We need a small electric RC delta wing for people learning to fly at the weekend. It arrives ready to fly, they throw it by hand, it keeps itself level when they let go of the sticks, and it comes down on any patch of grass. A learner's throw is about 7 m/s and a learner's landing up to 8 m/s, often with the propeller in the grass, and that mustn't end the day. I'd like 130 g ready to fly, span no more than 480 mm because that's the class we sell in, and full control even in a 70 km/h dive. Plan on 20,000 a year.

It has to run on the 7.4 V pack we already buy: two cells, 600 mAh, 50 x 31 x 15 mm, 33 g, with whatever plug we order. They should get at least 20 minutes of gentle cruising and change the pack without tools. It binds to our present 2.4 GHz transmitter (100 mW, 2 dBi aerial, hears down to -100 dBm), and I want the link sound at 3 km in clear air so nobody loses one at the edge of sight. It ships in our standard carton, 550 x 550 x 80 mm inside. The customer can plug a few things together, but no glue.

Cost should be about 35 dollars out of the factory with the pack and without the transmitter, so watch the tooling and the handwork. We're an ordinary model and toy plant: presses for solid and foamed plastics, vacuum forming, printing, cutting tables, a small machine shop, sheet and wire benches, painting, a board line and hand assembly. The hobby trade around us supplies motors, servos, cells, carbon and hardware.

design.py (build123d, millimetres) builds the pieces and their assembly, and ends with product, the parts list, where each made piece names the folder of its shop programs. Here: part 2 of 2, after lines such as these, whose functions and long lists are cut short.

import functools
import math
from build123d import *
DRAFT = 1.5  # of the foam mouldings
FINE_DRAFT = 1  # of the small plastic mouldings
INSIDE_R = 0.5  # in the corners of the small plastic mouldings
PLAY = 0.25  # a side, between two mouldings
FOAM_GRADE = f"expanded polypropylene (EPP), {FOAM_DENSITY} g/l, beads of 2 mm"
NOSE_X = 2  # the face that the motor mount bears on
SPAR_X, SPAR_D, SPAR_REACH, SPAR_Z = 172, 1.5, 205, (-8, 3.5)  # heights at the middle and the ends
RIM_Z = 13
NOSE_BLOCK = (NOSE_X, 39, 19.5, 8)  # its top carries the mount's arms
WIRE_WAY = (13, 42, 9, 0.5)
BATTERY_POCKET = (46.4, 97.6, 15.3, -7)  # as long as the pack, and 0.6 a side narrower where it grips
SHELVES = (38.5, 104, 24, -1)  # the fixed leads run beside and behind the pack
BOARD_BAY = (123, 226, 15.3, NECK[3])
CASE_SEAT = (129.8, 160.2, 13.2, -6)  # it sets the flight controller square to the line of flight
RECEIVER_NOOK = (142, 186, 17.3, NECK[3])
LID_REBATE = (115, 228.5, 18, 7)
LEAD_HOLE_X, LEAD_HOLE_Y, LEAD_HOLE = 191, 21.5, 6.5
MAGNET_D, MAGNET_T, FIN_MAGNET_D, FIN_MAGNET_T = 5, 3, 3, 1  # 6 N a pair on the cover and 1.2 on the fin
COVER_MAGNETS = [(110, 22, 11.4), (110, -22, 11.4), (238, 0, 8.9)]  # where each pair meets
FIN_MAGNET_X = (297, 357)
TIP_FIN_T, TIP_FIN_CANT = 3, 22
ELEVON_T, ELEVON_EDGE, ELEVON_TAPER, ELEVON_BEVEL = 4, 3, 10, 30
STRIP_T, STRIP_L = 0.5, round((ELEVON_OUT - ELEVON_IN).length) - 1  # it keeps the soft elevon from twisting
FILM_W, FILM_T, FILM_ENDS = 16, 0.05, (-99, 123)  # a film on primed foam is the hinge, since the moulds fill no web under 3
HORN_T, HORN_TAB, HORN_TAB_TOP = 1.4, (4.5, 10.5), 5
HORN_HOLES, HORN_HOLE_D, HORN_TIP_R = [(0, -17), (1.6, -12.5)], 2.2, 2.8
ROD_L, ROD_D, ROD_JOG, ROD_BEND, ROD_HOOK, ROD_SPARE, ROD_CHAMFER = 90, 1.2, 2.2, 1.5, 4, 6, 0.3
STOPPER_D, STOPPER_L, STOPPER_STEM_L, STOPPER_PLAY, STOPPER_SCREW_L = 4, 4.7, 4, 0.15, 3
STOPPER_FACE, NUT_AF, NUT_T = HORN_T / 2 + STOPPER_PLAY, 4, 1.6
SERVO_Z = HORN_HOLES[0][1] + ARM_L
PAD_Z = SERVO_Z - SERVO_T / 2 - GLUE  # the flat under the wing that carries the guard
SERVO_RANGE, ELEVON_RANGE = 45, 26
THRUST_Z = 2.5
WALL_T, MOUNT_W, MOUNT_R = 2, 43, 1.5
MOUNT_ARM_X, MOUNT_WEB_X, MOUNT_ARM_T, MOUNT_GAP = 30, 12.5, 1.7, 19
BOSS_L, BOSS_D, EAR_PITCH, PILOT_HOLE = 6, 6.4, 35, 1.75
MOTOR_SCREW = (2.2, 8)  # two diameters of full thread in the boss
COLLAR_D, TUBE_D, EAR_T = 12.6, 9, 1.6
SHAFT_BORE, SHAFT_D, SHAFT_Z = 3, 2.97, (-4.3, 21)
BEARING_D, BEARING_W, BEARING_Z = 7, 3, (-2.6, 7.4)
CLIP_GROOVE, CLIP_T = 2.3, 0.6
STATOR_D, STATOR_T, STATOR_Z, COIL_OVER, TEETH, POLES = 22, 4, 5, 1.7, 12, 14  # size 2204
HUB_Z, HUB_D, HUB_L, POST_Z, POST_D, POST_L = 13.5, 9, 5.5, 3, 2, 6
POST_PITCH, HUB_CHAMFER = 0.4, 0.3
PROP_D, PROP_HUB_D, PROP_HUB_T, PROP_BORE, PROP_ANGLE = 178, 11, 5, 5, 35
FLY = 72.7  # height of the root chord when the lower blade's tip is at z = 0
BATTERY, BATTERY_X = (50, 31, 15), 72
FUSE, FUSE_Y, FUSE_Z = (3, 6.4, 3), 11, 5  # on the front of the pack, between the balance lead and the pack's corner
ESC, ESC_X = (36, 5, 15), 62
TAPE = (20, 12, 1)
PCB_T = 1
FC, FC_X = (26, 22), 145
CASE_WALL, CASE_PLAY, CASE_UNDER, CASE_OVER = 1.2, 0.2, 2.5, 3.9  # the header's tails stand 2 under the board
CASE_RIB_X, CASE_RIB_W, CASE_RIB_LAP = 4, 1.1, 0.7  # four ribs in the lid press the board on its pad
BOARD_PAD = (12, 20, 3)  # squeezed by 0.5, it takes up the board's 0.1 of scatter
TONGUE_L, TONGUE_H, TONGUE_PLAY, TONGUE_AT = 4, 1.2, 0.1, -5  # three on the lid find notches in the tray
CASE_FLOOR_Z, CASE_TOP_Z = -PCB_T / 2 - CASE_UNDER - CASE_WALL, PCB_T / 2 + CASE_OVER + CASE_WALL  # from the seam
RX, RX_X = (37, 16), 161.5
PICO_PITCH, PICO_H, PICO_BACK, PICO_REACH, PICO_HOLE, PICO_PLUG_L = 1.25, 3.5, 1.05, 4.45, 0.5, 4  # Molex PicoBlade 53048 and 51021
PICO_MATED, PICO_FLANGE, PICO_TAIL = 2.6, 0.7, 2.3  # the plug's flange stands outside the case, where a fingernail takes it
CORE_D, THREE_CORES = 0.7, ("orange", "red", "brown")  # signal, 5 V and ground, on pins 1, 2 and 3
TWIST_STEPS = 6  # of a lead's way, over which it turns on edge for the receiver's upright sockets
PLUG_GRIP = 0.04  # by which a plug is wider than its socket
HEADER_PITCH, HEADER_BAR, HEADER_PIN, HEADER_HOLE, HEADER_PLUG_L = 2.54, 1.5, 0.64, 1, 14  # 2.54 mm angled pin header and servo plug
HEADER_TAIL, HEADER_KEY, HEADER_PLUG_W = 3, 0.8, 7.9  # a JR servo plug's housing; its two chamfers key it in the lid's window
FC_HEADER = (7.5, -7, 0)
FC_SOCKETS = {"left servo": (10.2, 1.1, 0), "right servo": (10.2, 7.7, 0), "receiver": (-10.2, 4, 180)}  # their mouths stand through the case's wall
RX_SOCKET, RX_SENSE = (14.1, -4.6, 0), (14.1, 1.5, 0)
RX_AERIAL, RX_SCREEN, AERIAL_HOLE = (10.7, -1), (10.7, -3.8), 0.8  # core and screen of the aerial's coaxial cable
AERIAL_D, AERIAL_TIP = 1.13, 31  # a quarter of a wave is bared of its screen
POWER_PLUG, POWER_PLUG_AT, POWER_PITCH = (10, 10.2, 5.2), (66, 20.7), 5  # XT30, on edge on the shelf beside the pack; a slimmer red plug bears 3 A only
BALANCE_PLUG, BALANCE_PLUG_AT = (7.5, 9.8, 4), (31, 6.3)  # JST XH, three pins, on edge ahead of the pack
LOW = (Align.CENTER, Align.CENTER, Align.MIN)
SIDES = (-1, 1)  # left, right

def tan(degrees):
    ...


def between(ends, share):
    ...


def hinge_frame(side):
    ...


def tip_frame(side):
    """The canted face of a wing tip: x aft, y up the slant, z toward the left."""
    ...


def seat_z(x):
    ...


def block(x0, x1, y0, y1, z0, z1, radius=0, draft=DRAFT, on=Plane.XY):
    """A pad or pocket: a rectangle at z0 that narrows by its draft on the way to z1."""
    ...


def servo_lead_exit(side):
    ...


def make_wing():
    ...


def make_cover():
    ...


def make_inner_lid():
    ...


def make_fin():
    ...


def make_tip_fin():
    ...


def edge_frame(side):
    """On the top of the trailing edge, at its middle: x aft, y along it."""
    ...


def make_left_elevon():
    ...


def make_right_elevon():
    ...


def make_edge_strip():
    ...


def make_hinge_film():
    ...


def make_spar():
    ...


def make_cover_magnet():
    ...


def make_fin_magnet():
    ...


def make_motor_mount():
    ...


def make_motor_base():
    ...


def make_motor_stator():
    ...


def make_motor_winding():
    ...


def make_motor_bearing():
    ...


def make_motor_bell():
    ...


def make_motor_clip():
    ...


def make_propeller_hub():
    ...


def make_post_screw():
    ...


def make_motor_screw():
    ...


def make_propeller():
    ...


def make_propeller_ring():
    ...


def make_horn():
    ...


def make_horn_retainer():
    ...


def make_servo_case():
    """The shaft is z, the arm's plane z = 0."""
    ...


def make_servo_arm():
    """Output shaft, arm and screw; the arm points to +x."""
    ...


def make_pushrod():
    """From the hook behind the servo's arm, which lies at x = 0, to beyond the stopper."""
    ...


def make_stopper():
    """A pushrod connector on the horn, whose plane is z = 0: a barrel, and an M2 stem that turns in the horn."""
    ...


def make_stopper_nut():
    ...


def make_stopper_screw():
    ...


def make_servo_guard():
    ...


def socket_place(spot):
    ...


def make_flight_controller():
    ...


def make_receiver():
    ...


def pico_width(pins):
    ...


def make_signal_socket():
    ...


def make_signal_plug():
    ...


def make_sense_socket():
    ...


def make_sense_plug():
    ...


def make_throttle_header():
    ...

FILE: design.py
def make_throttle_plug():
    mouth = HEADER_BAR + HEADER_PITCH
    with BuildPart() as plug:
        with Locations((mouth + HEADER_PLUG_L / 2, 0, HEADER_PITCH / 2)):
            Box(HEADER_PLUG_L, HEADER_PLUG_W, HEADER_PITCH - 0.1)
        chamfer(plug.edges().filter_by(Axis.X).group_by(Axis.Z)[-1], HEADER_KEY)
        with Locations((mouth, 0, HEADER_PITCH / 2)):
            with GridLocations(0, HEADER_PITCH, 1, 3):
                Box(13, HEADER_PIN - PLUG_GRIP, HEADER_PIN, mode=Mode.SUBTRACT)
                with Locations((5, 0, HEADER_PITCH / 2)):  # windows of the contacts' latches
                    Box(2.5, 1.4, 0.8, mode=Mode.SUBTRACT)
    return plug.part


def case_shape(inset, z0, z1):
    """The flight controller's case, less inset all round; its seam is z = 0."""
    x, y = (size / 2 + CASE_PLAY + CASE_WALL - inset for size in FC)
    return block(-x, x, -y, y, z0, z1, 2 - inset, FINE_DRAFT)


def tongues(play=0):
    """Under the lid's rim, in both long walls and the front one; with play, their notches in the tray."""
    x, y = (size / 2 + CASE_PLAY + CASE_WALL / 2 for size in FC)
    long, thick = TONGUE_L / 2 + play, CASE_WALL / 2 + 3 * play
    places = [(TONGUE_AT, -y, long, thick), (TONGUE_AT, y, long, thick), (-x, TONGUE_AT, thick, long)]
    return [block(a - u, a + u, b - v, b + v, 0, -TONGUE_H - play, draft=3) for a, b, u, v in places]


def tray_room():
    with BuildPart(mode=Mode.PRIVATE) as room:
        add(case_shape(CASE_WALL, 0, -CASE_UNDER - PCB_T / 2))
        fillet(room.faces().sort_by(Axis.Z)[0].edges(), INSIDE_R)
        add(tongues(TONGUE_PLAY))
    return room.part


def make_controller_tray():
    with BuildPart() as tray:
        add(case_shape(0, 0, CASE_FLOOR_Z))
        add(tray_room(), mode=Mode.SUBTRACT)
    return tray.part


def lid_room():
    top = PCB_T / 2 + CASE_OVER
    with BuildPart(mode=Mode.PRIVATE) as room:
        add(case_shape(CASE_WALL, 0, top))
        fillet(room.faces().sort_by(Axis.Z)[-1].edges(), INSIDE_R)
        for x in (-CASE_RIB_X, CASE_RIB_X):
            for side in SIDES:
                add(block(x - CASE_RIB_W / 2, x + CASE_RIB_W / 2, side * (FC[1] / 2 - CASE_RIB_LAP), side * (FC[1] / 2 + 1), top + 0.5, PCB_T / 2, draft=FINE_DRAFT), mode=Mode.SUBTRACT)
        left, right, link = (y for _, y, _ in FC_SOCKETS.values())
        half, high = pico_width(3) / 2 + PLAY, PCB_T / 2 + PICO_H + CASE_PLAY
        add(block(FC[0] / 2 - 1, FC[0] / 2 + 3, left - half, right + half, 0, high, draft=FINE_DRAFT))  # windows for the sockets
        add(block(-FC[0] / 2 - 3, -FC[0] / 2 + 1, link - half, link + half, 0, high, draft=FINE_DRAFT))
        with BuildSketch(Plane.YZ.offset(FC[0] / 2 - 1)) as window:  # it takes the throttle plug on its own three pins and one way up
            with Locations((FC_HEADER[1], 0)):
                Trapezoid(HEADER_PLUG_W + 2 * PLAY, PCB_T / 2 + HEADER_PITCH + PLAY, 90 - FINE_DRAFT, align=(Align.CENTER, Align.MIN))
            chamfer(window.vertices().group_by(Axis.Y)[-1], HEADER_KEY)
        extrude(amount=4)
    return room.part


def lid_body():
    with BuildPart(mode=Mode.PRIVATE) as body:
        add([case_shape(0, 0, CASE_TOP_Z), *tongues()])
    return body.part


def make_controller_lid():
    with BuildPart() as lid:
        add(lid_body())
        add(lid_room(), mode=Mode.SUBTRACT)
    return lid.part


def make_board_pad():
    with BuildPart() as pad:
        with BuildSketch():
            RectangleRounded(*BOARD_PAD[:2], 1)
        extrude(amount=BOARD_PAD[2])
    return pad.part


def make_mounting_tape():
    with BuildPart() as tape:
        with BuildSketch():
            RectangleRounded(*TAPE[:2], 1)
        extrude(amount=TAPE[2])
    return tape.part


def make_speed_controller():
    """Lies on z = 0; a board in heat-shrink sleeve, which closes in at both ends."""
    length, thick, wide = ESC
    with BuildPart() as sleeve:
        with Locations((0, 0, thick / 2)):
            Box(length, wide, thick)
        chamfer(sleeve.edges().filter_by(Axis.Y), 1.2)
        fillet(sleeve.edges().filter_by(Axis.X), 0.8)
    return sleeve.part


def make_battery():
    with BuildPart() as pack:
        Box(*BATTERY, align=LOW)
        fillet(pack.edges(), 1.5)
    return pack.part


def make_fuse():
    """In its sleeve; the pack's front lies at x = 0."""
    with BuildPart() as fuse:
        Box(*FUSE, align=(Align.MAX, Align.CENTER, Align.CENTER))
        fillet(fuse.edges().filter_by(Axis.Y), 0.5)
    return fuse.part


def make_battery_plug():
    length, wide, high = POWER_PLUG
    with BuildPart() as plug:
        with Locations((-length / 2, 0)):
            Box(length, wide, high, align=LOW)
        add(plug_nose(PLUG_GRIP))
    return plug.part


def plug_nose(grip=0):
    length, wide, high = POWER_PLUG
    with BuildPart(mode=Mode.PRIVATE) as nose:
        with Locations((length / 4, 0, high / 2)):
            Box(length / 2, wide - 1.2 + grip, high - 1.2)
        chamfer(nose.edges().filter_by(Axis.X).group_by(Axis.Y)[-1], 1.3)  # the key
    return nose.part


def make_power_socket():
    length, wide, high = POWER_PLUG
    with BuildPart() as socket:
        with Locations((length / 2, 0)):
            Box(length, wide, high, align=LOW)
        add(plug_nose(), mode=Mode.SUBTRACT)
    return socket.part


def make_balance_plug():
    with BuildPart() as plug:
        Box(*BALANCE_PLUG, align=LOW)
        with Locations((0, 0, BALANCE_PLUG[2])):
            with GridLocations(0, 5, 1, 2):  # keys
                Box(BALANCE_PLUG[0] - 2, 0.8, 0.7, align=LOW)
        with Locations((BALANCE_PLUG[0] / 2, 0, BALANCE_PLUG[2] / 2)):
            with GridLocations(0, 2.5, 1, 3):
                Box(6, 1, 1, mode=Mode.SUBTRACT)
    return plug.part


# Places, in the aircraft's frame
MOTOR = Plane((NOSE_X - WALL_T - BOSS_L, 0, THRUST_Z), (0, 1, 0), (-1, 0, 0)).location
ROTOR = MOTOR * Rotation(0, 0, PROP_ANGLE - 90)
FC_AT = Location((FC_X, 0, CASE_SEAT[3] + TAPE[2] + CASE_WALL + CASE_UNDER))
FUSE_AT = Pos(BATTERY_X - BATTERY[0] / 2, FUSE_Y, FUSE_Z)
POWER_AT = Location((*POWER_PLUG_AT, SHELVES[3] + POWER_PLUG[1] / 2), (90, 0, 0)) * Pos(0, 0, -POWER_PLUG[2] / 2)
BALANCE_AT = Location((*BALANCE_PLUG_AT, WIRE_WAY[3] + BALANCE_PLUG[1] / 2), (90, 0, 0)) * Rotation(0, 0, 180) * Pos(0, 0, -BALANCE_PLUG[2] / 2)


def on_wall(x, half, floor, high, side):
    """On the drafted wall of a pocket, for something high that stands just clear of its floor: z points into the bay."""
    z = floor + high / 2 + 0.3
    return Plane((x, side * (half - (RIM_Z - z) * tan(DRAFT)), z), (side, 0, 0), (0, -side, tan(DRAFT))).location


RX_WALL = on_wall(RX_X, *RECEIVER_NOOK[2:], RX[1], 1)
ESC_WALL = on_wall(ESC_X, *SHELVES[2:], ESC[2], -1)
RX_AT = RX_WALL * Pos(0, 0, TAPE[2])
ESC_AT = ESC_WALL * Pos(0, 0, TAPE[2])
SIGNAL_SOCKETS = [*[FC_AT * socket_place(spot) for spot in FC_SOCKETS.values()], RX_AT * socket_place(RX_SOCKET)]
AIR = Pos(0, 0, FLY)


def in_hinge(side, origin=(0, 0, 0), x_dir=(1, 0, 0), z_dir=(0, 0, 1)):
    return AIR * hinge_frame(side).location * Plane(origin, x_dir, z_dir).location


def servo_place(side, x_dir=(1, 0, 0)):
    return in_hinge(side, (-ROD_L, 0, SERVO_Z), x_dir, (0, side, 0))


def stopper_place(side):
    return in_hinge(side, (HORN_HOLES[0][0], 0, HORN_HOLES[0][1]), z_dir=(0, side, 0))


def rod_place(side):
    return in_hinge(side, (-ROD_L, 0, HORN_HOLES[0][1]), z_dir=(0, 0, side))


def listed(vector):
    return [round(v, 4) for v in vector]


def spot(place, *offset):
    return (place * Pos(*offset)).position


def lead(d, colour, *points, aside=0, rolls=()):
    """A wire in the airframe through these points, or beside them and rolled about its way at each."""
    points = [Vector(p) for p in points]
    ways = [((b - a).normalized() if b != a else Vector()) + ((c - b).normalized() if c != b else Vector()) for a, b, c in zip([points[0], *points], points, [*points[1:], points[-1]])]
    if aside:
        points = [p + way.cross(Vector(0, 0, 1)).normalized().rotate(Axis((0, 0, 0), way), roll) * aside for p, way, roll in zip(points, ways, rolls)]
    return {"d": d, "finish": colour, "through": [["frame", listed(p + AIR.position), listed(way.normalized())] for p, way in zip(points, ways)]}


def flat_lead(colours, *points, on_edge=None):
    """Cores of 30 AWG side by side. At the "start" or "end" that is on edge, the first core lies lowest."""
    rolls = [-90 * max(0, 1 - max(0, k - 1) / TWIST_STEPS) if on_edge else 0 for k in range(len(points))]
    if on_edge == "end":
        rolls.reverse()
    return [lead(CORE_D, f"{colour} rubber", *points, aside=(k - (len(colours) - 1) / 2) * CORE_D, rolls=rolls) for k, colour in enumerate(colours)]


def u_turn(a, b, way):
    """Points on half a circle from a to b that bulges along way."""
    a, b = Vector(a), Vector(b)
    return [(a + b) / 2 + (a - b) / 2 * math.cos(k * math.pi / 6) + Vector(way) * (a - b).length / 2 * math.sin(k * math.pi / 6) for k in range(7)]


def corner(centre, radius, start, end, z0, z1):
    """Points on a level arc from one angle to another, which climbs from z0 to z1."""
    steps = round(abs(end - start) / 30)
    return [Vector(*centre, between((z0, z1), k / steps)) + Vector(radius, 0).rotate(Axis.Z, between((start, end), k / steps)) for k in range(steps + 1)]


def plug_end(place, beyond=0):
    return spot(place, PICO_REACH - PICO_MATED + PICO_PLUG_L + beyond, 0, PICO_H / 2)


def wiring():
    aft, ahead = (1, 0, 0), (-1, 0, 0)
    esc_y, esc_front, esc_rear = spot(ESC_AT, 0, 0, ESC[1] / 2).Y, ESC_X - ESC[0] / 2, ESC_X + ESC[0] / 2
    pack_front, pack_rear, over = BATTERY_X - BATTERY[0] / 2, BATTERY_X + BATTERY[0] / 2, LID_REBATE[3] - 1.1
    left, right, link, receiver = SIGNAL_SOCKETS
    sense, header = RX_AT * socket_place(RX_SENSE), FC_AT * socket_place(FC_HEADER)
    throttle = [spot(header, HEADER_BAR + HEADER_PITCH + HEADER_PLUG_L + k, 0, HEADER_PITCH / 2) for k in (3, 0)]
    coils, wire_z = spot(MOTOR, 0, 0, STATOR_Z - COIL_OVER).X, NOSE_BLOCK[3] + MOUNT_ARM_T + 1.3
    cables = []
    for k in (-1, 0, 1):  # motor phases, 24 AWG
        y, z = 1.4 * k, wire_z + 1.3 * k
        cables.append(lead(1.2, "black rubber", (esc_front, esc_y, z), (esc_front - 1, esc_y, z), (39.5, esc_y + 1.8, z), (36.5, -13, z), (33, -7.5, z), (28, y / 2 - 3, z),
                           (22, y - 0.5, wire_z + 0.5 * k), (16, y, wire_z), (8, y, wire_z), (coils, y, wire_z)))
    for k, colour in ((1, "red rubber"), (-1, "black rubber")):  # battery to plug; socket, round behind the pack, to speed controller
        (x, y), z, high = POWER_PLUG_AT, POWER_AT.position.Z + k * POWER_PITCH / 2, 9.5 + 0.9 * k
        fuse = spot(FUSE_AT, -FUSE[0] / 2, FUSE[1] / 2, 0)  # the red lead starts here
        start = [fuse, *corner((fuse.X + 6, y - 6), 6, 180, 90, fuse.Z, z)] if k > 0 else [(pack_front, 9, z), *u_turn((pack_front - 0.3, 9, z), (pack_front - 0.3, y, z), ahead)]
        cables.append(lead(1.6, colour, *start, (x - POWER_PLUG[0], y, z)))
        cables.append(lead(1.6, colour, (x + POWER_PLUG[0], y, z), (x + POWER_PLUG[0] + 2, y, z), (87, y, (z + high) / 2), *corner((pack_rear - 1, y - 6), 6, 90, 0, high - 0.5, high),
                           *corner((pack_rear - 1, esc_y + 6), 6, 0, -90, high, high), (esc_rear, esc_y, high)))
    end = spot(BALANCE_AT, -BALANCE_PLUG[0] / 2, 0, BALANCE_PLUG[2] / 2)
    cables += flat_lead(("black", "white", "red"), (pack_front, end.Y, end.Z - 1), (pack_front - 1, end.Y, end.Z - 1), end + Vector(1, 0, 0), end)

    def behind_pack(y, z):
        """From the speed controller along its shelf and round the pack's corner into the neck."""
        return [(esc_rear, esc_y, z), *corner((pack_rear, esc_y + 3.5), 3.5, -90, 0, z, z), *corner((pack_rear + 7, y - 3.5), 3.5, 180, 90, z, z)]

    cables += flat_lead(("black", "red", "white"), *behind_pack(-9.2, 4), (114, -9.2, over), (122, -9.2, over), (150, -10.2, over),
                        (163, -13.2, over), *u_turn((throttle[0].X, -13.4, over), throttle[0], aft), throttle[1])
    cables += flat_lead(("red", "black"), *behind_pack(-6.8, over), (122, -6.8, over), (160, -4, over), (172, 2, over),
                        *u_turn((plug_end(sense, 0.5).X, 4, over), plug_end(sense, 0.5), aft), plug_end(sense), on_edge="end")
    cables += flat_lead(THREE_CORES, plug_end(receiver), *u_turn(plug_end(receiver, 0.5), (plug_end(receiver, 0.5).X, 8, over - 0.8), aft), (170, 8.5, over), (145, 9, over),
                        *u_turn((plug_end(link, 1).X, 9, over), plug_end(link, 1), ahead), plug_end(link), on_edge="start")
    for side, socket, loop_x, inside in ((-1, left, 179, [(189, -10, 4.2), (186.5, -3, 4)]), (1, right, 168.5, [(188, 12, 4.2), (182, 8.5, 4)])):
        start, hole, plug = servo_lead_exit(side), Vector(LEAD_HOLE_X, side * LEAD_HOLE_Y, 1.5), plug_end(socket)
        way = Vector(hole.X - start.X, hole.Y - start.Y).normalized()
        slack = corner((loop_x, plug.Y - 4.5), 4.5, 90, 450, 4, plug.Z)  # a turn of slack, so that the controller lifts out with its plugs
        cables += flat_lead(THREE_CORES, start, start + way * 3, hole - way * 8 - Vector(0, 0, 3.6), hole - way * 3 - Vector(0, 0, 2.4), hole, hole + way * 3.5 + Vector(0, 0, 2.7),
                            *inside, *slack, plug)
    tip = [(BOARD_BAY[1] - 2 - k, 13, 0) for k in (AERIAL_TIP, 0)]
    cables.append(lead(AERIAL_D, "grey rubber", *[spot(RX_AT, RX_AERIAL[0] + dx, RX_AERIAL[1], PCB_T + dz) for dx, dz in ((0, 0), (0, 1), (1.2, 3.8), (4, 5))],
                       (181, 9.5, 0), (186, 11, -2), (190, 12.8, -1), *tip))
    return cables


if __name__ == "__main__":
    wing, cover, fin, lid, tip_fin = make_wing(), make_cover(), make_fin(), make_inner_lid(), make_tip_fin()
    left_elevon, right_elevon, strip, film = make_left_elevon(), make_right_elevon(), make_edge_strip(), make_hinge_film()
    cover_magnet, fin_magnet, tape = make_cover_magnet(), make_fin_magnet(), make_mounting_tape()
    bearing, motor_screw, post_screw = make_motor_bearing(), make_motor_screw(), make_post_screw()
    horn, retainer, servo, arm, guard = make_horn(), make_horn_retainer(), make_servo_case(), make_servo_arm(), make_servo_guard()
    pushrod, stopper, stopper_nut, stopper_screw = make_pushrod(), make_stopper(), make_stopper_nut(), make_stopper_screw()
    signal_socket, signal_plug = make_signal_socket(), make_signal_plug()
    assembly = Compound(children=[
        AIR * wing,  # Wing-1
        AIR * Pos(SPAR_X, 0, 0) * make_spar(),  # Spar-1
        *[AIR * tip_frame(side).location * Pos(0, 0, -TIP_FIN_T * (side > 0)) * tip_fin for side in SIDES],  # Tip fin
        AIR * cover,  # Cover-1
        AIR * Pos(0, 0, LID_REBATE[3]) * lid,  # Inner lid-1
        AIR * fin,  # Fin-1
        *[AIR * Pos(x, y, z - drop) * cover_magnet for drop in (MAGNET_T, 0) for x, y, z in COVER_MAGNETS],  # Cover magnet
        *[AIR * Pos(x, 0, seat_z(x) - drop) * fin_magnet for drop in (FIN_MAGNET_T, 0) for x in FIN_MAGNET_X],  # Fin magnet
        AIR * make_motor_mount(),  # Motor mount-1
        AIR * MOTOR * make_motor_base(),  # Motor base-1
        AIR * MOTOR * make_motor_stator(),  # Motor stator-1
        AIR * MOTOR * make_motor_winding(),  # Motor winding-1
        *[AIR * MOTOR * Pos(0, 0, z) * bearing for z in BEARING_Z],  # Motor bearing
        *[AIR * MOTOR * Pos(side * EAR_PITCH / 2, 0, EAR_T) * motor_screw for side in SIDES],  # Motor screw
        AIR * ROTOR * make_motor_bell(),  # Motor bell-1
        AIR * ROTOR * Pos(0, 0, BEARING_Z[0] - CLIP_T - 0.07) * make_motor_clip(),  # Motor clip-1
        AIR * ROTOR * Pos(0, 0, HUB_Z) * make_propeller_hub(),  # Propeller hub-1
        *[AIR * ROTOR * Location((0, side * (SHAFT_D / 2 + POST_L), HUB_Z + POST_Z), (-side * 90, 0, 0)) * post_screw for side in SIDES],  # Post screw
        AIR * ROTOR * Pos(0, 0, HUB_Z + HUB_L) * make_propeller(),  # Propeller-1
        AIR * ROTOR * Pos(0, 0, HUB_Z + POST_Z) * make_propeller_ring(),  # Propeller ring-1
        in_hinge(-1) * left_elevon,  # Left elevon-1
        in_hinge(1) * right_elevon,  # Right elevon-1
        *[in_hinge(side) * edge_frame(side).location * strip for side in SIDES],  # Edge strip
        *[in_hinge(side, (0, 0, FILM_T * (side < 0)), z_dir=(0, 0, side)) * film for side in SIDES],  # Hinge film
        *[in_hinge(side, z_dir=(0, -1, 0)) * horn for side in SIDES],  # Horn
        *[in_hinge(side, (sum(HORN_TAB) / 2, 0, FILM_T)) * retainer for side in SIDES],  # Horn retainer
        *[servo_place(side) * servo for side in SIDES],  # Servo case
        *[servo_place(side, (0, 0, -1)) * arm for side in SIDES],  # Servo arm
        *[in_hinge(side, (-ROD_L, 0, PAD_Z), z_dir=(0, 0, -1)) * guard for side in SIDES],  # Servo guard
        *[rod_place(side) * pushrod for side in SIDES],  # Pushrod
        *[stopper_place(side) * stopper for side in SIDES],  # Stopper
        *[stopper_place(side) * Pos(0, 0, -STOPPER_FACE - NUT_T) * stopper_nut for side in SIDES],  # Stopper nut
        *[stopper_place(side) * Pos(0, 0, ROD_JOG + ROD_D / 2 + STOPPER_SCREW_L) * stopper_screw for side in SIDES],  # Stopper screw
        *[AIR * place * tape for place in (Pos(FC_X, 0, CASE_SEAT[3]), RX_WALL * Pos(-4, -1, 0), ESC_WALL * Pos(0, -1, 0))],  # Mounting tape
        AIR * FC_AT * Pos(0, 0, PCB_T / 2) * make_controller_tray(),  # Controller tray-1
        AIR * FC_AT * Pos(0, 0, PCB_T / 2) * make_controller_lid(),  # Controller lid-1
        AIR * FC_AT * Pos(0, 0, -CASE_UNDER) * make_board_pad(),  # Board pad-1
        AIR * FC_AT * make_flight_controller(),  # Flight controller-1
        AIR * RX_AT * make_receiver(),  # Receiver-1
        *[AIR * place * signal_socket for place in SIGNAL_SOCKETS],  # Signal socket
        *[AIR * place * signal_plug for place in SIGNAL_SOCKETS],  # Signal plug
        AIR * RX_AT * socket_place(RX_SENSE) * make_sense_socket(),  # Sense socket-1
        AIR * RX_AT * socket_place(RX_SENSE) * make_sense_plug(),  # Sense plug-1
        AIR * FC_AT * socket_place(FC_HEADER) * make_throttle_header(),  # Throttle header-1
        AIR * FC_AT * socket_place(FC_HEADER) * make_throttle_plug(),  # Throttle plug-1
        AIR * ESC_AT * make_speed_controller(),  # Speed controller-1
        AIR * Pos(BATTERY_X, 0, BATTERY_POCKET[3]) * make_battery(),  # Battery-1
        AIR * FUSE_AT * make_fuse(),  # Fuse-1
        AIR * POWER_AT * make_battery_plug(),  # Battery plug-1
        AIR * POWER_AT * make_power_socket(),  # Power socket-1
        AIR * BALANCE_AT * make_balance_plug(),  # Balance plug-1
    ])

    def made(folder, material, finish, **more):
        return {"folder": folder, "material": material, "finish": finish, **more}

    def foam(folder, finish):
        return made(folder, "foam", finish, grade=FOAM_GRADE)

    def bought(name, material, finish, grams, **more):
        return {"bought": name, "material": material, "finish": finish, "grams": grams, **more}

    def copies(name, first, last):
        return [f"{name}-{k}" for k in range(first, last + 1)]

    def put(names, way, travel):
        return {"put": [names] if isinstance(names, str) else names, "from": listed(way), "travel": travel}

    def thread(male, start, end):
        return {"male": male, "d": POST_D, "pitch": POST_PITCH, "from": start, "to": end}

    WHITE, PURPLE, BLACK = "#f2f2f0 plastic", "#9c1f96 plastic", "black plastic"
    UP, AHEAD, AFT = (0, 0, 1), (-1, 0, 0), (1, 0, 0)
    MOTOR_NAME = "brushless outrunner motor 2204, 1600 KV, 7.4 V 6 A, shaft 3, two-ear base"
    SERVO_NAME = "sub-micro hobby servo 4.3 g, 5 V 0.4 A, plastic gears, 0.07 N m, with arm"
    STOPPER_NAME = "pushrod connector for 1.2 mm wire, M2 stem, tapped M2"
    MOTOR_PARTS = ["Motor base-1", "Motor stator-1", "Motor winding-1", *copies("Motor bearing", 1, 2), "Motor bell-1", "Motor clip-1"]
    WINGS = [(-1, "left", 1), (1, "right", 2)]
    bodies, joins, joints, loops, drives, linkage = {}, [], [], [], [], []

    for side, name, n in WINGS:
        frame, flap = hinge_frame(side), f"{name.title()} elevon-1"
        axis, outward = listed(-frame.y_dir), frame.y_dir * side  # a positive angle lifts the trailing edge
        bodies |= {f"{name} elevon": [flap, f"Edge strip-{n}", f"Horn-{n}", f"Horn retainer-{n}"], f"{name} arm": [f"Servo arm-{n}"],
                   f"{name} rod": [f"Pushrod-{n}", f"Stopper-{n}", f"Stopper nut-{n}", f"Stopper screw-{n}"]}
        joins += [[f"Tip fin-{n}", "Wing-1", "glue"], [f"Edge strip-{n}", flap, "glue"], [f"Horn-{n}", flap, "glue"], [f"Horn retainer-{n}", flap, "glue"], [f"Horn retainer-{n}", f"Horn-{n}", "glue"],
                  [f"Hinge film-{n}", "Wing-1", "glue"], [f"Hinge film-{n}", flap, "glue"],
                  [f"Servo case-{n}", "Wing-1", "glue"], [f"Servo guard-{n}", "Wing-1", "glue"],  # with contact cement, which peels off when a servo is changed
                  [f"Stopper nut-{n}", f"Stopper-{n}", "glue"], [f"Stopper screw-{n}", f"Stopper-{n}", "glue"]]  # the last two are cyanoacrylate thread-locker, which is safe on the horn's ABS and which a tool undoes
        joints += [{"name": f"{name} servo", "type": "hinge", "on": "frame", "moves": f"{name} arm", "at": listed(servo_place(side).position), "axis": axis, "range": [-SERVO_RANGE, SERVO_RANGE]},
                   {"name": f"{name} rod", "type": "hinge", "on": f"{name} arm", "moves": f"{name} rod", "at": listed(rod_place(side).position), "axis": axis},
                   {"name": f"{name} elevon", "type": "hinge", "on": "frame", "moves": f"{name} elevon", "at": listed(in_hinge(side).position), "axis": axis,
                    "range": [-ELEVON_RANGE, ELEVON_RANGE], "flexes": f"Hinge film-{n}"}]
        loops.append({"between": [f"{name} rod", f"{name} elevon"], "at": listed(stopper_place(side).position), "axis": axis})
        drives.append({"joint": f"{name} servo", "by": [f"Servo case-{n}", f"Servo arm-{n}"], "rated": 0.025, "peak": 0.07, "speed": 600})
        # The Z-bend is swung through the arm on the bench. The servo goes in with its rod, and the elevon's stopper then slides on to the rod from behind
        linkage += [{"group": f"{name} drive", "steps": [{"put": [f"Servo case-{n}", f"Servo arm-{n}"]}, {"put": [f"Pushrod-{n}"], "in_place": "threaded"}]},
                    {"group": f"{name} flap", "steps": [{"put": [flap]}, put(f"Edge strip-{n}", frame.x_dir, 10), put(f"Horn-{n}", -frame.z_dir, 15),
                                                        put(f"Stopper-{n}", outward, 8), put(f"Stopper nut-{n}", -outward, 5)]},
                    put(f"@{name} drive", -frame.z_dir, 25), put(f"@{name} flap", frame.x_dir, 40), put(f"Hinge film-{n}", frame.z_dir, 20), put(f"Horn retainer-{n}", frame.z_dir, 10),
                    put(f"Stopper screw-{n}", outward, 6), put(f"Servo guard-{n}", -frame.z_dir, 20)]
    post_way = Plane(ROTOR).y_dir
    rx_way = Plane(RX_AT).z_dir

    product = {
        "name": "Radiolink Turbot D460 flying wing",
        "yearly": 20000,
        "pieces": {
            "Wing": foam("wing", WHITE),
            "Cover": foam("cover", WHITE),  # the canopy is sprayed on it in black
            "Fin": foam("fin", PURPLE),
            "Left elevon": foam("left_elevon", PURPLE),
            "Right elevon": foam("right_elevon", PURPLE),
            "Tip fin": foam("tip_fin", "#4d1060 plastic"),
            "Inner lid": foam("inner_lid", WHITE),
            "Hinge film": made("hinge_film", "PET", PURPLE, flexible=True),
            "Motor mount": made("motor_mount", "PA6", BLACK),
            "Propeller hub": made("propeller_hub", "aluminium 6061-T6", "black anodised", threads=[thread(False, [0, s * HUB_D / 2, POST_Z], [0, s * SHAFT_D / 2, POST_Z]) for s in SIDES]),
            "Horn": made("horn", "ABS", WHITE),
            "Horn retainer": made("horn_retainer", "ABS", WHITE),
            "Servo guard": made("servo_guard", "ABS", WHITE),
            "Pushrod": made("pushrod", "stainless steel 304", "stainless steel"),
            "Controller tray": made("controller_tray", "ABS", WHITE),
            "Controller lid": made("controller_lid", "ABS", WHITE),
            "Flight controller": made("flight_controller", "FR4", "green plastic"),
            "Receiver": made("receiver", "FR4", BLACK),
            "Spar": bought("pultruded carbon rod 1.5 x 410, bowed into its groove", "carbon fibre", BLACK, 1.1),
            "Edge strip": bought(f"pultruded carbon strip {ELEVON_EDGE} x {STRIP_T} x {STRIP_L}", "carbon fibre", BLACK, 0.55),
            "Cover magnet": {"bought": f"MAGNET {MAGNET_D}x{MAGNET_T}"},
            "Fin magnet": {"bought": f"MAGNET {FIN_MAGNET_D}x{FIN_MAGNET_T}"},
            "Motor base": bought(MOTOR_NAME, "aluminium", "black anodised", 2.6),
            "Motor stator": bought(MOTOR_NAME, "electrical steel", "dark grey paint", 4.4),
            "Motor winding": bought(MOTOR_NAME, "copper", "copper", 4.2),
            "Motor bearing": bought(MOTOR_NAME, "bearing steel", "steel", 0.4),
            "Motor bell": bought(MOTOR_NAME, "aluminium and steel", "black anodised", 7.9),
            "Motor clip": bought(MOTOR_NAME, "spring steel", "blackened steel", 0.1),
            "Motor screw": {"bought": "TAPPING {}x{}".format(*MOTOR_SCREW)},
            "Post screw": {"bought": f"ISO7045 M{POST_D}x{POST_L}", "finish": "blackened steel"},
            "Propeller": bought("propeller 7035, 7 x 3.5 inch, two blades, bore 5", "PC", BLACK, 3.8),
            "Propeller ring": bought("prop-saver rubber band, NBR, 15 x 2.5, stretched over the posts", "rubber NBR", "black rubber", 0.3),
            "Servo case": bought(SERVO_NAME, "ABS", BLACK, 4),
            "Servo arm": bought(SERVO_NAME, "acetal (POM)", WHITE, 0.3),
            "Stopper": bought(STOPPER_NAME, "brass", "brass", 0.5, threads=[thread(False, [0, 0, STOPPER_FACE + STOPPER_L], [0, 0, ROD_JOG]),
                                                                            thread(True, [0, 0, 0], [0, 0, STOPPER_FACE - STOPPER_STEM_L])]),
            "Stopper nut": {"bought": f"ISO4032 M{POST_D}"},
            "Stopper screw": {"bought": f"ISO4026 M{POST_D}x{STOPPER_SCREW_L}", "finish": "blackened steel"},
            "Mounting tape": bought("double-sided foam tape pad 20 x 12 x 1", "foam", "grey plastic", 0.04),
            "Board pad": bought("double-sided foam tape pad {} x {} x {}".format(*BOARD_PAD), "foam", "grey plastic", 0.08),
            "Signal socket": bought("Molex PicoBlade 53048-0310 socket, 3 pins, 1 A", "PA6", WHITE, 0.1),
            "Signal plug": bought("Molex PicoBlade 51021-0300 plug, 3 pins, 1 A", "PA6", WHITE, 0.05),
            "Sense socket": bought("Molex PicoBlade 53048-0210 socket, 2 pins, 1 A", "PA6", WHITE, 0.08),
            "Sense plug": bought("Molex PicoBlade 51021-0200 plug, 2 pins, 1 A", "PA6", WHITE, 0.04),
            "Throttle header": bought("pin header 1x3, 2.54 mm pitch, angled, 3 A", "PA6", BLACK, 0.2),
            "Throttle plug": bought("servo plug 3 pins, 2.54 mm pitch, 3 A", "PA6", BLACK, 0.3),
            "Speed controller": bought("brushless speed controller 15 A, 7.4 V, with low-voltage cut-off, stall protection and 5 V 1.5 A regulator, in sleeve", "FR4 in PVC sleeve", BLACK, 7),
            "Battery": bought("lithium polymer pack 2S 7.4 V 600 mAh 25 C, with balance lead", "lithium polymer", "#1c6fd0 plastic", 33),
            "Fuse": bought("chip fuse 10 A, in sleeve", "ceramic", BLACK, 0.3),
            "Battery plug": bought("XT30U-F plug, 2 pins, 15 A", "PA6", "red plastic", 0.9),
            "Power socket": bought("XT30U-M socket, 2 pins, 15 A", "PA6", "red plastic", 0.8),
            "Balance plug": bought("JST XH plug, 3 pins", "PA6", WHITE, 0.4),
        },
        "bodies": {"frame": ["Wing-1"], "propeller": ["Motor bell-1", "Motor clip-1", "Propeller hub-1", "Post screw-1", "Post screw-2", "Propeller-1", "Propeller ring-1"], **bodies},
        "joins": [
            *joins, ["Spar-1", "Wing-1", "glue"], ["Motor mount-1", "Wing-1", "glue"],
            ["Inner lid-1", "Wing-1", "clamp"], ["Battery-1", "Wing-1", "clamp"],  # both are wedged between foam walls, with no screw
            *[[m, "Wing-1", "glue"] for m in copies("Cover magnet", 1, 3) + copies("Fin magnet", 1, 2)],
            *[[m, "Cover-1", "glue"] for m in copies("Cover magnet", 4, 6)], *[[m, "Fin-1", "glue"] for m in copies("Fin magnet", 3, 4)],
            *[[f"Cover magnet-{k}", f"Cover magnet-{k + 3}", "magnet"] for k in (1, 2, 3)], *[[f"Fin magnet-{k}", f"Fin magnet-{k + 2}", "magnet"] for k in (1, 2)],
            *[["Propeller ring-1", c, "tie"] for c in ["Propeller-1", *copies("Post screw", 1, 2)]],  # an endless band, stretched over blade roots and posts
            *[[p, "Propeller hub-1", "glue"] for p in copies("Post screw", 1, 2)],  # thread-locker
            *[[t, "Wing-1", "glue"] for t in copies("Mounting tape", 1, 3)],
            ["Controller tray-1", "Mounting tape-1", "glue"], ["Receiver-1", "Mounting tape-2", "glue"], ["Speed controller-1", "Mounting tape-3", "glue"],
            ["Board pad-1", "Controller tray-1", "glue"], ["Flight controller-1", "Board pad-1", "glue"],
            ["Controller lid-1", "Controller tray-1", "glue"],  # the cased controller is unplugged, peeled off its tape and changed as one
            *[[s, "Flight controller-1", "solder"] for s in copies("Signal socket", 1, 3) + ["Throttle header-1"]], ["Signal socket-4", "Receiver-1", "solder"], ["Sense socket-1", "Receiver-1", "solder"], ["Fuse-1", "Battery-1", "solder"],
            # Plugs hold by their spring contacts and pull out by hand
            *[[f"Signal plug-{k}", f"Signal socket-{k}", "press"] for k in (1, 2, 3, 4)], ["Sense plug-1", "Sense socket-1", "press"], ["Throttle plug-1", "Throttle header-1", "press"],
            ["Battery plug-1", "Power socket-1", "press"],
            ["Battery plug-1", "Wing-1", "rests"], ["Balance plug-1", "Wing-1", "rests"],  # they hang on the pack's leads
        ],
        "joints": [{"name": "propeller", "type": "hinge", "on": "frame", "moves": "propeller", "at": listed(spot(AIR * MOTOR, 0, 0, STATOR_Z)), "axis": list(AHEAD)}, *joints],
        "loops": loops,
        # 1600 rpm a volt is 0.006 N m an ampere: 6 A steady and 7.5 A peak as usual for this size, 11840 rpm unloaded at 7.4 V. At full throttle the propeller takes 0.024 N m and 4.4 A,
        #   and pulls with 2.6 N at 9400 rpm; the motor's 7 W of loss go to the propeller's blast, which passes on through the bay and out by the finger holes.
        "drives": [{"joint": "propeller", "by": ["Motor stator-1", "Motor bell-1"], "rated": 0.033, "peak": 0.042, "speed": 71000}, *drives],
        # 7.4 V, 8.5 A at the most (motor 7.5, regulator 1): battery (15 A), fuse (10 A), XT30 plug (15 A), 20 AWG leads, speed controller (15 A), three soldered phase wires, motor
        #   (no brake or encoder, the windings' voltage gives its angle). Full throttle takes 4.4 to 5.3 A; the cruise about 1 A, which lasts half an hour.
        #   The fuse guards the pack's red lead. As in such aircraft the pack has no guard board: the speed controller cuts off at low voltage and at a stall.
        # 5 V, 1.5 A: the speed controller's regulator, three-core lead, flight controller J1, which sends the throttle pulse back; from there J2 and J3 by three-core
        #   leads to the servos (0.4 A each, own potentiometers), and J4 by the serial lead to the receiver's J1 (0.12 A while it sends).
        #   On all these plugs pin 1 is the signal (white or orange), pin 2 is 5 V (red) and pin 3 is ground (black or brown).
        # 3.3 V, 0.2 A: a regulator on each board, for controllers, gyro with accelerometer, and radio.
        # The red and black pair brings the battery's voltage to the receiver's J2, red on pin 1. Its red core starts at a 10k resistor under the speed controller's sleeve, so a short draws 0.8 mA.
        # The lead with the white plug is for the charger. The grey coaxial cable is the aerial: its bare tip lies straight, behind the spar and the servo leads.
        # The receiver's amplifier sends 100 mW and hears -100 dBm. Over 4 km (112 dB) between aerials of 2 dBi, -88 dBm arrive each way: 12 dB to spare.
        # There is no stop button: the flight controller locks the motor until it is armed at zero throttle, the throttle is cut when the signal is lost, and the XT30 plug isolates.
        "cables": wiring(),
        "order": [
            {"put": ["Wing-1"]}, put("Spar-1", (0, 0, -1), 20), put(copies("Cover magnet", 1, 3) + copies("Fin magnet", 1, 2), UP, 10), put("Motor mount-1", AHEAD, 35),
            *linkage, put("Tip fin-1", (0, -1, 0), 10), put("Tip fin-2", (0, 1, 0), 10),
            # Motor and speed controller are soldered together on the bench and go in one after the other; their wires drop into a way that is open from above
            {"group": "speed controller", "steps": [{"put": ["Speed controller-1"]}, put("Mounting tape-3", -Plane(ESC_AT).z_dir, 5)]},
            put(MOTOR_PARTS, AHEAD, 15), {"put": ["@speed controller"], "path": [[0, 1, 0], [0, 0, 25]]},
            put(copies("Motor screw", 1, 2), AHEAD, 15), put("Propeller hub-1", AHEAD, 12), put("Post screw-1", -post_way, 8), put("Post screw-2", post_way, 8),
            {"group": "controller board", "steps": [{"put": ["Flight controller-1"]}, put(copies("Signal socket", 1, 3) + ["Throttle header-1"], UP, 8)]},
            {"group": "controller", "steps": [{"put": ["Controller tray-1"]}, put("Board pad-1", UP, 8), put("@controller board", UP, 10), put("Controller lid-1", UP, 10),
                                              put("Mounting tape-1", (0, 0, -1), 5)]},
            {"group": "receiver", "steps": [{"put": ["Receiver-1"]}, put(["Signal socket-4", "Sense socket-1"], rx_way, 8), put("Mounting tape-2", -rx_way, 5)]},
            put("@controller", UP, 25), {"put": ["@receiver"], "path": [[0, -0.5, 0], [0, 0, 25]]},
            {"put": ["Signal plug-1", "Signal plug-2", "Throttle plug-1"], "path": [[8, 0, 0], [0, 0, 25]]}, {"put": ["Signal plug-3"], "path": [[-4, 0, 0], [0, 0, 25]]},
            *[{"put": [plug], "path": [[4, 0, 0], [0, 0, 25]]} for plug in ("Signal plug-4", "Sense plug-1")],
            put("Inner lid-1", UP, 20), {"group": "pack", "steps": [{"put": ["Battery-1"]}, put("Fuse-1", AHEAD, 5)]}, put("@pack", UP, 25), put(["Battery plug-1", "Balance plug-1"], UP, 15), put("Power socket-1", AFT, 8),
            {"group": "cover", "steps": [{"put": ["Cover-1"]}, put(copies("Cover magnet", 4, 6), (0, 0, -1), 10)]}, put("@cover", UP, 40),
            {"group": "fin", "steps": [{"put": ["Fin-1"]}, put(copies("Fin magnet", 3, 4), (0, 0, -1), 10)]}, put("@fin", UP, 25),
            put("Propeller-1", AHEAD, 12), {"put": ["Propeller ring-1"], "in_place": "wound"},  # hooked on one post, stretched over the blade roots and hooked on the other
        ],
        "show": [{"move": {"propeller": 1080 * (k + 1), "left servo": left * SERVO_RANGE, "right servo": right * SERVO_RANGE}, "seconds": 1, "steady": True}
                 for k, (left, right) in enumerate([(0, 0), (1, 1), (1, -1), (-1, 1), (-1, -1), (0, 0)])],
        "balances": True,  # it is thrown by hand, flies, and lands on its belly
        "spec": {"grams": 130, "size": [None, 480, None], "volts": 7.4},
    }
